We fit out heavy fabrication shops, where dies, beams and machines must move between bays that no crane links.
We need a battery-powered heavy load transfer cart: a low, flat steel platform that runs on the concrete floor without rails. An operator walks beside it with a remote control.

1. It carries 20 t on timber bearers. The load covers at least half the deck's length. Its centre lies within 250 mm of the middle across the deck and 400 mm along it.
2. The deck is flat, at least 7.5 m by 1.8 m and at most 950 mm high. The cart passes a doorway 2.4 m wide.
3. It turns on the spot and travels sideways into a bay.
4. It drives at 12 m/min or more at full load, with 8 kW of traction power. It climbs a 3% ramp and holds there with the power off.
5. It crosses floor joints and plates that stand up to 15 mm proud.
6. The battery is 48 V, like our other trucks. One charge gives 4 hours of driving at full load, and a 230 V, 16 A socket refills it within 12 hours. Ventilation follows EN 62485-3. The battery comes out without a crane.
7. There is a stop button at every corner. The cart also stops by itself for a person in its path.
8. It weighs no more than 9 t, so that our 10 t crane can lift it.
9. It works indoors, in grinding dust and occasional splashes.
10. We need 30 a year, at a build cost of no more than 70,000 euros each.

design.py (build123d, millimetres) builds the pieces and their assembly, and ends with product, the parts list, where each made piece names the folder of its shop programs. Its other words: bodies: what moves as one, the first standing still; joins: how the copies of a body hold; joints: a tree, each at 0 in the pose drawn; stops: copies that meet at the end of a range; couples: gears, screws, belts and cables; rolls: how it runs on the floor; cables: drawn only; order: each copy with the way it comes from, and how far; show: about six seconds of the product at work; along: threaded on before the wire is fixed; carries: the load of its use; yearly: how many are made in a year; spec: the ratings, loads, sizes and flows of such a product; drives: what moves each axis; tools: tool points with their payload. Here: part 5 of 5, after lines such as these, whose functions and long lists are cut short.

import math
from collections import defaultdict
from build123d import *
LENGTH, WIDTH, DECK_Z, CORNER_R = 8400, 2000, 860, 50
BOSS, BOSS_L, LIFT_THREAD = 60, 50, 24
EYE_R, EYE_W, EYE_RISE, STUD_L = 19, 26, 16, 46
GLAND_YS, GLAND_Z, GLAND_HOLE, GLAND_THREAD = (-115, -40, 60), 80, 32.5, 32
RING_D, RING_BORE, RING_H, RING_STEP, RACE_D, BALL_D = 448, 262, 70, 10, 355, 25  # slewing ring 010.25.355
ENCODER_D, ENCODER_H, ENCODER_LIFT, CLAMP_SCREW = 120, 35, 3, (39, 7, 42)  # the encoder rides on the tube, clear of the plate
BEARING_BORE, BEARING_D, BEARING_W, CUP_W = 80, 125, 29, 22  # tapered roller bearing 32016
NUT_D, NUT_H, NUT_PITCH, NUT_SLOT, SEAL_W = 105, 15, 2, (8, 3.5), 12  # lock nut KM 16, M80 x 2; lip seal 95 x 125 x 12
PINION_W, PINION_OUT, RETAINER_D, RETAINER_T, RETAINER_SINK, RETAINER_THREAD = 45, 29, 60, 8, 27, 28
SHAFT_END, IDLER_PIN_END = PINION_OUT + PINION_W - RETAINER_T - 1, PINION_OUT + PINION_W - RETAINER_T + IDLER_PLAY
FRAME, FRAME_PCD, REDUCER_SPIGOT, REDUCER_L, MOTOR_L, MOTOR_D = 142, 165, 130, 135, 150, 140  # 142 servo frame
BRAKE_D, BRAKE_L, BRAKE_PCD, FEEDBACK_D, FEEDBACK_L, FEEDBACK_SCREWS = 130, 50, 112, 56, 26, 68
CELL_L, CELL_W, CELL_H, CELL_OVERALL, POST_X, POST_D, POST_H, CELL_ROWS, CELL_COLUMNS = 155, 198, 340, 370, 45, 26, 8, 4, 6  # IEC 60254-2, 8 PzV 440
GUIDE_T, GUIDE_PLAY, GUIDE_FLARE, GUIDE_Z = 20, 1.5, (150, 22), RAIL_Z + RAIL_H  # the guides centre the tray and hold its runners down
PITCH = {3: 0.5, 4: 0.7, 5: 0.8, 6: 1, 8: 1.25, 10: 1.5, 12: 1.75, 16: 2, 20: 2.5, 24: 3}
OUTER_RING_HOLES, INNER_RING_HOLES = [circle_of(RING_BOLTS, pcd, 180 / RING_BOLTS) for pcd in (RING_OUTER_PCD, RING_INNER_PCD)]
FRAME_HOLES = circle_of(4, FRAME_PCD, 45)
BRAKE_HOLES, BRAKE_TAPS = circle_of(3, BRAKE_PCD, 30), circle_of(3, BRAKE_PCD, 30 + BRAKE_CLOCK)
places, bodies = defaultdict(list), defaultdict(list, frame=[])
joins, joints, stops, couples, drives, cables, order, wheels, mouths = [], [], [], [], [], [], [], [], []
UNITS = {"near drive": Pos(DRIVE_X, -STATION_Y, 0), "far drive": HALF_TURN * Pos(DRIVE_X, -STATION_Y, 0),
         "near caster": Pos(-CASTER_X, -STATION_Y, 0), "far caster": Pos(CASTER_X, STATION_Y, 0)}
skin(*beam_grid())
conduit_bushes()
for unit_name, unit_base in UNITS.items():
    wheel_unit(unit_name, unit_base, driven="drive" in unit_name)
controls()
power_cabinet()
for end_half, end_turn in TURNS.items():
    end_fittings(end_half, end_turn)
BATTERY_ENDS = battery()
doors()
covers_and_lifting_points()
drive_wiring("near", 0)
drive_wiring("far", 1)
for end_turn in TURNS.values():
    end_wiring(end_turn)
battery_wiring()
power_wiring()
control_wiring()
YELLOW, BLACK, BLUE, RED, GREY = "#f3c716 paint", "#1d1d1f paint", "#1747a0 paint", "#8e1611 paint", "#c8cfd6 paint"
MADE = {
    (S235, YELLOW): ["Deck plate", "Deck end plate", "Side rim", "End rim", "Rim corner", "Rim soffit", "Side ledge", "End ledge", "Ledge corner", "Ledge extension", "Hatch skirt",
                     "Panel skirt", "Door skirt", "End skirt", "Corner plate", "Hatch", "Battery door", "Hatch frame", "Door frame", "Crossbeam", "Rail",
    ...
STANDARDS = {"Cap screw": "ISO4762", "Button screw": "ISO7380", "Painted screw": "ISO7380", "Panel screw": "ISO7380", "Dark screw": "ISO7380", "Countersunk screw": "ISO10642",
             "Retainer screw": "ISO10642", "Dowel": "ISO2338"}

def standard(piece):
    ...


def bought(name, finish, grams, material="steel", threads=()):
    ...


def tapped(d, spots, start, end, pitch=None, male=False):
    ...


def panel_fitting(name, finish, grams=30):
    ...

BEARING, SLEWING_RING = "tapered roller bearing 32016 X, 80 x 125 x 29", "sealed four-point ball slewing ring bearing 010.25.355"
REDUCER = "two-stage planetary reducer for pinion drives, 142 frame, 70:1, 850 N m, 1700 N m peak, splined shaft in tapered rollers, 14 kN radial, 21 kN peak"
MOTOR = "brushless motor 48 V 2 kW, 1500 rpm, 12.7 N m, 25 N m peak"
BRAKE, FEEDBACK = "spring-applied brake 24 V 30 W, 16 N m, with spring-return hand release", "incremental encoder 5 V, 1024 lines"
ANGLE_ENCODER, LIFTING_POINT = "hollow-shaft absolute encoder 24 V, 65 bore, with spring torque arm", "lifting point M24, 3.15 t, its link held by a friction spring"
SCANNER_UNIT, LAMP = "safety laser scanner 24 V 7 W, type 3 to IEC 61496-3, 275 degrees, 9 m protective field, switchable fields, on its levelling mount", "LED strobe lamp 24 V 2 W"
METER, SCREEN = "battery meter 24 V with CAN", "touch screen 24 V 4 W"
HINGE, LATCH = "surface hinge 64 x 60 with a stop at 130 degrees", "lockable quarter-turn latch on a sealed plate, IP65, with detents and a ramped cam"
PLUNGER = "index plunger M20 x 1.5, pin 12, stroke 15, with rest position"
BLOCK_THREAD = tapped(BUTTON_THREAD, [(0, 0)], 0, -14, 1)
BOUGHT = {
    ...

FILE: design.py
    "Lock nut": bought("bearing nut DIN 981 KM 16, M80 x 2", "blackened steel", 400, threads=tapped(BEARING_BORE, [(0, 0)], 0, NUT_H, NUT_PITCH)),
    "Slewing inner ring": bought(SLEWING_RING, "steel", 20500),
    "Slewing outer ring": bought(SLEWING_RING, "steel", 23500, threads=tapped(16, OUTER_RING_HOLES, RING_H, RING_STEP)),
    "Reducer case": bought(REDUCER, "#c8321c paint", 11000, threads=tapped(10, FRAME_HOLES, 0, -20) + tapped(8, FRAME_HOLES, -REDUCER_L, 20 - REDUCER_L)),
    "Reducer output": bought(REDUCER, "steel", 4000, threads=tapped(12, [(0, 0)], SHAFT_END, SHAFT_END - RETAINER_THREAD)),
    "Reducer input": bought(REDUCER, "steel", 2000),
    "Motor case": bought(MOTOR, BLACK, 3200, "aluminium", tapped(6, BRAKE_TAPS, -MOTOR_L, 13 - MOTOR_L)),
    "Motor stator": bought(MOTOR, "copper", 5600),
    "Motor rotor": bought(MOTOR, "steel", 3600),
    "Brake magnet": bought(BRAKE, "zinc steel", 3200, threads=tapped(4, [(s * FEEDBACK_SCREWS / 2, 0) for s in (-1, 1)], -BRAKE_L, 10 - BRAKE_L)),
    "Brake armature": bought(BRAKE, "steel", 400),
    "Brake disc": bought(BRAKE, "#5a4636 plastic", 180),
    "Release lever": bought(BRAKE, "zinc steel", 200),
    "Motor encoder": bought(FEEDBACK, "black plastic", 110, "plastic"),
    "Encoder disc": bought(FEEDBACK, "aluminium", 15, "aluminium"),
    "Swivel encoder": bought(ANGLE_ENCODER, "aluminium", 700, "aluminium"),
    "Encoder sleeve": bought(ANGLE_ENCODER, "steel", 500, threads=[{"male": False, "d": 4, "pitch": PITCH[4], "from": [CLAMP_SCREW[0], -1, CLAMP_SCREW[2]], "to": [CLAMP_SCREW[0], -16, CLAMP_SCREW[2]]}]),
    "Encoder tether": bought(ANGLE_ENCODER, "steel", 15, "stainless spring steel 301") | {"flexible": True},
    "Limit switch": bought("inductive limit switch 24 V, 8 mm range", "orange plastic", 50, "plastic"),
    "Scanner body": bought(SCANNER_UNIT, "#e4e7ec paint", 1300, "aluminium"),
    "Scanner head": bought(SCANNER_UNIT, "black plastic", 150, "plastic"),
    "Lamp base": bought(LAMP, "white plastic", 20, "plastic"),
    "Lamp lens": bought(LAMP, "#dd1616 plastic", 30, "plastic"),
    "Lifting eye": bought(LIFTING_POINT, BLACK, 520, threads=tapped(LIFT_THREAD, [(0, 0)], 0, -STUD_L, male=True)),
    "Lifting link": bought(LIFTING_POINT, "#e3201b paint", 360),
    "Stop button": panel_fitting("emergency stop button 22 mm, latching", "#ee3b34 plastic"),
    "Push button": panel_fitting("push button 22 mm", "black plastic"),
    "Start button": panel_fitting("lit push button 22 mm, 24 V", "#eceff1 plastic"),
    "Rotary switch": panel_fitting("selector switch 22 mm", "black plastic"),
    "Key switch": panel_fitting("key switch 22 mm, two contacts, spring return to off, key withdrawn only at off", "chrome", 60),
    "Buzzer": panel_fitting("buzzer 22 mm, 24 V 0.5 W", "black plastic"),
    "Main switch": panel_fitting("control switch 24 V 20 A with lever", "#a8931a plastic", 60),
    "Pendant socket": panel_fitting("pendant socket, 10 pins, with cap", "#b59a8c plastic", 60),
    "Aerial": panel_fitting("elbow aerial 433 MHz", "#2e2218 plastic"),
    "Charging inlet": panel_fitting("round charging inlet 230 V 16 A, two poles and earth, with cap", "#4a4f5c plastic", 50),
    "Isolator knob": panel_fitting("battery isolator switch 48 V 300 A, knob", "#c4c8d0 plastic", 60),
    "Isolator body": bought("battery isolator switch 48 V 300 A, contacts sealed to IP67, with terminal covers", "black plastic", 500, "plastic", BLOCK_THREAD),
    "Inlet housing": bought("rear housing of the charging inlet, sealed to IP67, with cable gland", "black plastic", 60, "plastic", BLOCK_THREAD),
    "Contact block": bought("terminal and contact block for 22 mm fittings", "dark grey plastic", 35, "plastic", BLOCK_THREAD),
    "Battery meter": bought(METER, "#23262e plastic", 150, "plastic"),
    "Meter glass": bought(METER, "#39405a plastic", 10, "glass"),
    "Touch screen": bought(SCREEN, "#23262e plastic", 300, "plastic"),
    "Screen glass": bought(SCREEN, "#aab2c2 plastic", 25, "glass"),
    "DIN rail": bought("top-hat rail EN 60715, 35 x 7.5", "zinc steel", 195),
    "Logic unit": bought("programmable controller 24 V 8 W with CAN", "dark grey plastic", 450, "plastic"),
    "Safety relay": bought("programmable safety relay 24 V, 20 safe inputs, 4 safe outputs and an 8 A contact pair", "yellow plastic", 300, "plastic"),
    "Radio receiver": bought("radio remote receiver 24 V 3 W, with two-channel stop and direction outputs", "orange plastic", 250, "plastic"),
    "Terminal strip": bought("terminal strip, 22 ways, 24 A", "grey plastic", 200, "plastic"),
    "Branch fuses": bought("nine fuse terminals 24 V with fast 5 x 20 fuses: 4 x 1 A, 4 x 2 A and 6.3 A", "dark grey plastic", 180, "plastic"),
    "Cable gland": bought("cable gland M32 with insert for several cables", "grey plastic", 35, "plastic", tapped(GLAND_THREAD, [(0, 0)], 0, -12, 1.5, male=True)),
    "Gland nut": bought("gland lock nut M32", "grey plastic", 6, "plastic", tapped(GLAND_THREAD, [(0, 0)], 0, 6, 1.5)),
    "Conduit bush": bought("push-in conduit end bush for 65 x 3 tube", "black plastic", 8, "PA6"),
    "Junction box": bought("junction box with nine M12 sockets", "grey plastic", 600, "plastic"),
    "Cell": bought("sealed gel lead-acid traction cell 2 V 440 Ah, 8 PzV", "#3f9a4a plastic", 27000, "plastic", tapped(10, [(s * POST_X, 0) for s in (-1, 1)], CELL_H + POST_H, CELL_H + POST_H - 20)),
    "Short cell link": bought("fully insulated cell connector 70 mm2, 65 centres, M10", "black rubber", 110, "copper"),
    "Long cell link": bought("fully insulated cell connector 70 mm2, 198 centres, M10", "black rubber", 210, "copper"),
    "Cable lug": bought("fully insulated end connector 70 mm2, M10", "black rubber", 60, "copper"),
    "Terminal bolt M10x20": bought("pole bolt M10 x 20 with insulated head", "black plastic", 25, threads=tapped(10, [(0, 0)], 0, -20, male=True)),
    "Roller track": bought("battery roller track 610 x 40 x 30", "zinc steel", 3000),
    "Tray handle": bought("bow handle, 200 centres, screwed from the front", "zinc steel", 400),
    "Plunger body": bought(PLUNGER, "blackened steel", 60, threads=tapped(20, [(0, 0)], 0, -GUIDE_T, 1.5, male=True)),
    "Plunger pin": bought(PLUNGER, "black plastic", 70),
    "Grommet": bought("sealing grommet for a 25 mm hole and a 14 mm cable", "black rubber", 8, "rubber EPDM"),
    "Hinge leaf": bought(HINGE, "zinc steel", 100),
    "Hinge wing": bought(HINGE, "zinc steel", 80),
    "Latch plate": bought(LATCH, "black plastic", 110, "zinc"),
    "Latch cam": bought(LATCH, "black plastic", 90, "zinc"),
    "Filter fan": bought("filter fan 24 V 5 W, 60 m3/h, IP54, for a 125 opening", "grey plastic", 450, "plastic"),
    "Exit filter": bought("exit filter IP54, for a 125 opening", "grey plastic", 120, "plastic"),
    "Motor controller": bought("dual brushless motor controller 48 V, 2 x 150 A peak, with safe torque off", "#23262e plastic", 2200, "aluminium"),
    "Charger": bought("battery charger 230 V in, 48 V 50 A out, gel curve", "aluminium", 6000, "aluminium"),
    "Converter": bought("DC converter 48 V to 24 V 15 A", "aluminium", 1100, "aluminium"),
    "Contactor": bought("main contactor 300 A, coil 24 V, with mirror contact", "black plastic", 1300, "plastic"),
    "Precharge unit": bought("precharge unit 48 V, 22 ohm 50 W with relay, coil 24 V", "grey plastic", 200, "plastic"),
    "Main fuse": bought("fuse 300 A 80 V in covered holder", "dark grey plastic", 250, "plastic"),
    "Fuse block": bought("covered fuse block 80 V, 63 A, 16 A and 5 A", "dark grey plastic", 200, "plastic"),
    "Output fuses": bought("covered fuse block 32 V, 10 A and 1 A", "dark grey plastic", 90, "plastic"),
    "Mains breaker": bought("two-pole breaker 230 V 16 A with 30 mA earth-leakage trip, in its case", "grey plastic", 400, "plastic"),
    "Negative bar": bought("insulated busbar 400 A, five studs", "black plastic", 550, "plastic"),
    "Battery plug": bought("keyed two-pole battery connector 350 A, mated pair", "blue plastic", 600, "plastic"),
}

# The logic unit sets the units straight whenever the cart is parked for loading. Then 9 t may stand at the deck's edge before the frame leans,
#   and the stop bars catch it after 3 degrees on the outer wheels, 1535 apart.

# A drive unit has no steering motor: it swivels by running its two wheels against each other, and their brakes hold it. The casters follow
CROSSWISE = {f"{unit} swivel": 90 for unit in UNITS}

product = {
    "name": "Trackless battery transfer cart, 20 t",
    "yearly": 30,
    "pieces": {piece: {"folder": piece.lower().replace(" ", "_"), "material": material, "finish": finish} for (material, finish), names in MADE.items() for piece in names}
              | {piece: standard(piece) for piece in places if piece.rpartition(" ")[0] in STANDARDS} | BOUGHT,
    "bodies": dict(bodies),
    "joins": joins,
    "joints": joints,
    "stops": stops,
    "couples": couples,
    "drives": drives,
    "rolls": {"along": [0, 1, 0], "wheels": wheels},
    "tools": [{"on": "Deck plate-2", "at": [0, 0, DECK_Z], "payload_kg": 20000}],
    "carries": [{"on": [f"{piece}-{k + 1}" for piece in ("Deck plate", "Deck end plate") for k in range(len(places[piece]))], "newtons": 196000}],
    "cables": cables,
    "order": order,
    "show": [{"move": {"roll": 1500}, "seconds": 2}, {"move": CROSSWISE, "seconds": 1.5}, {"move": dict.fromkeys(CROSSWISE, 0), "seconds": 1.5}, {"move": {"roll": 0}, "seconds": 2}],
    "spec": {"size": [LENGTH, WIDTH, DECK_Z], "grams": 8000000, "volts": 48, "watts": 8000},
}
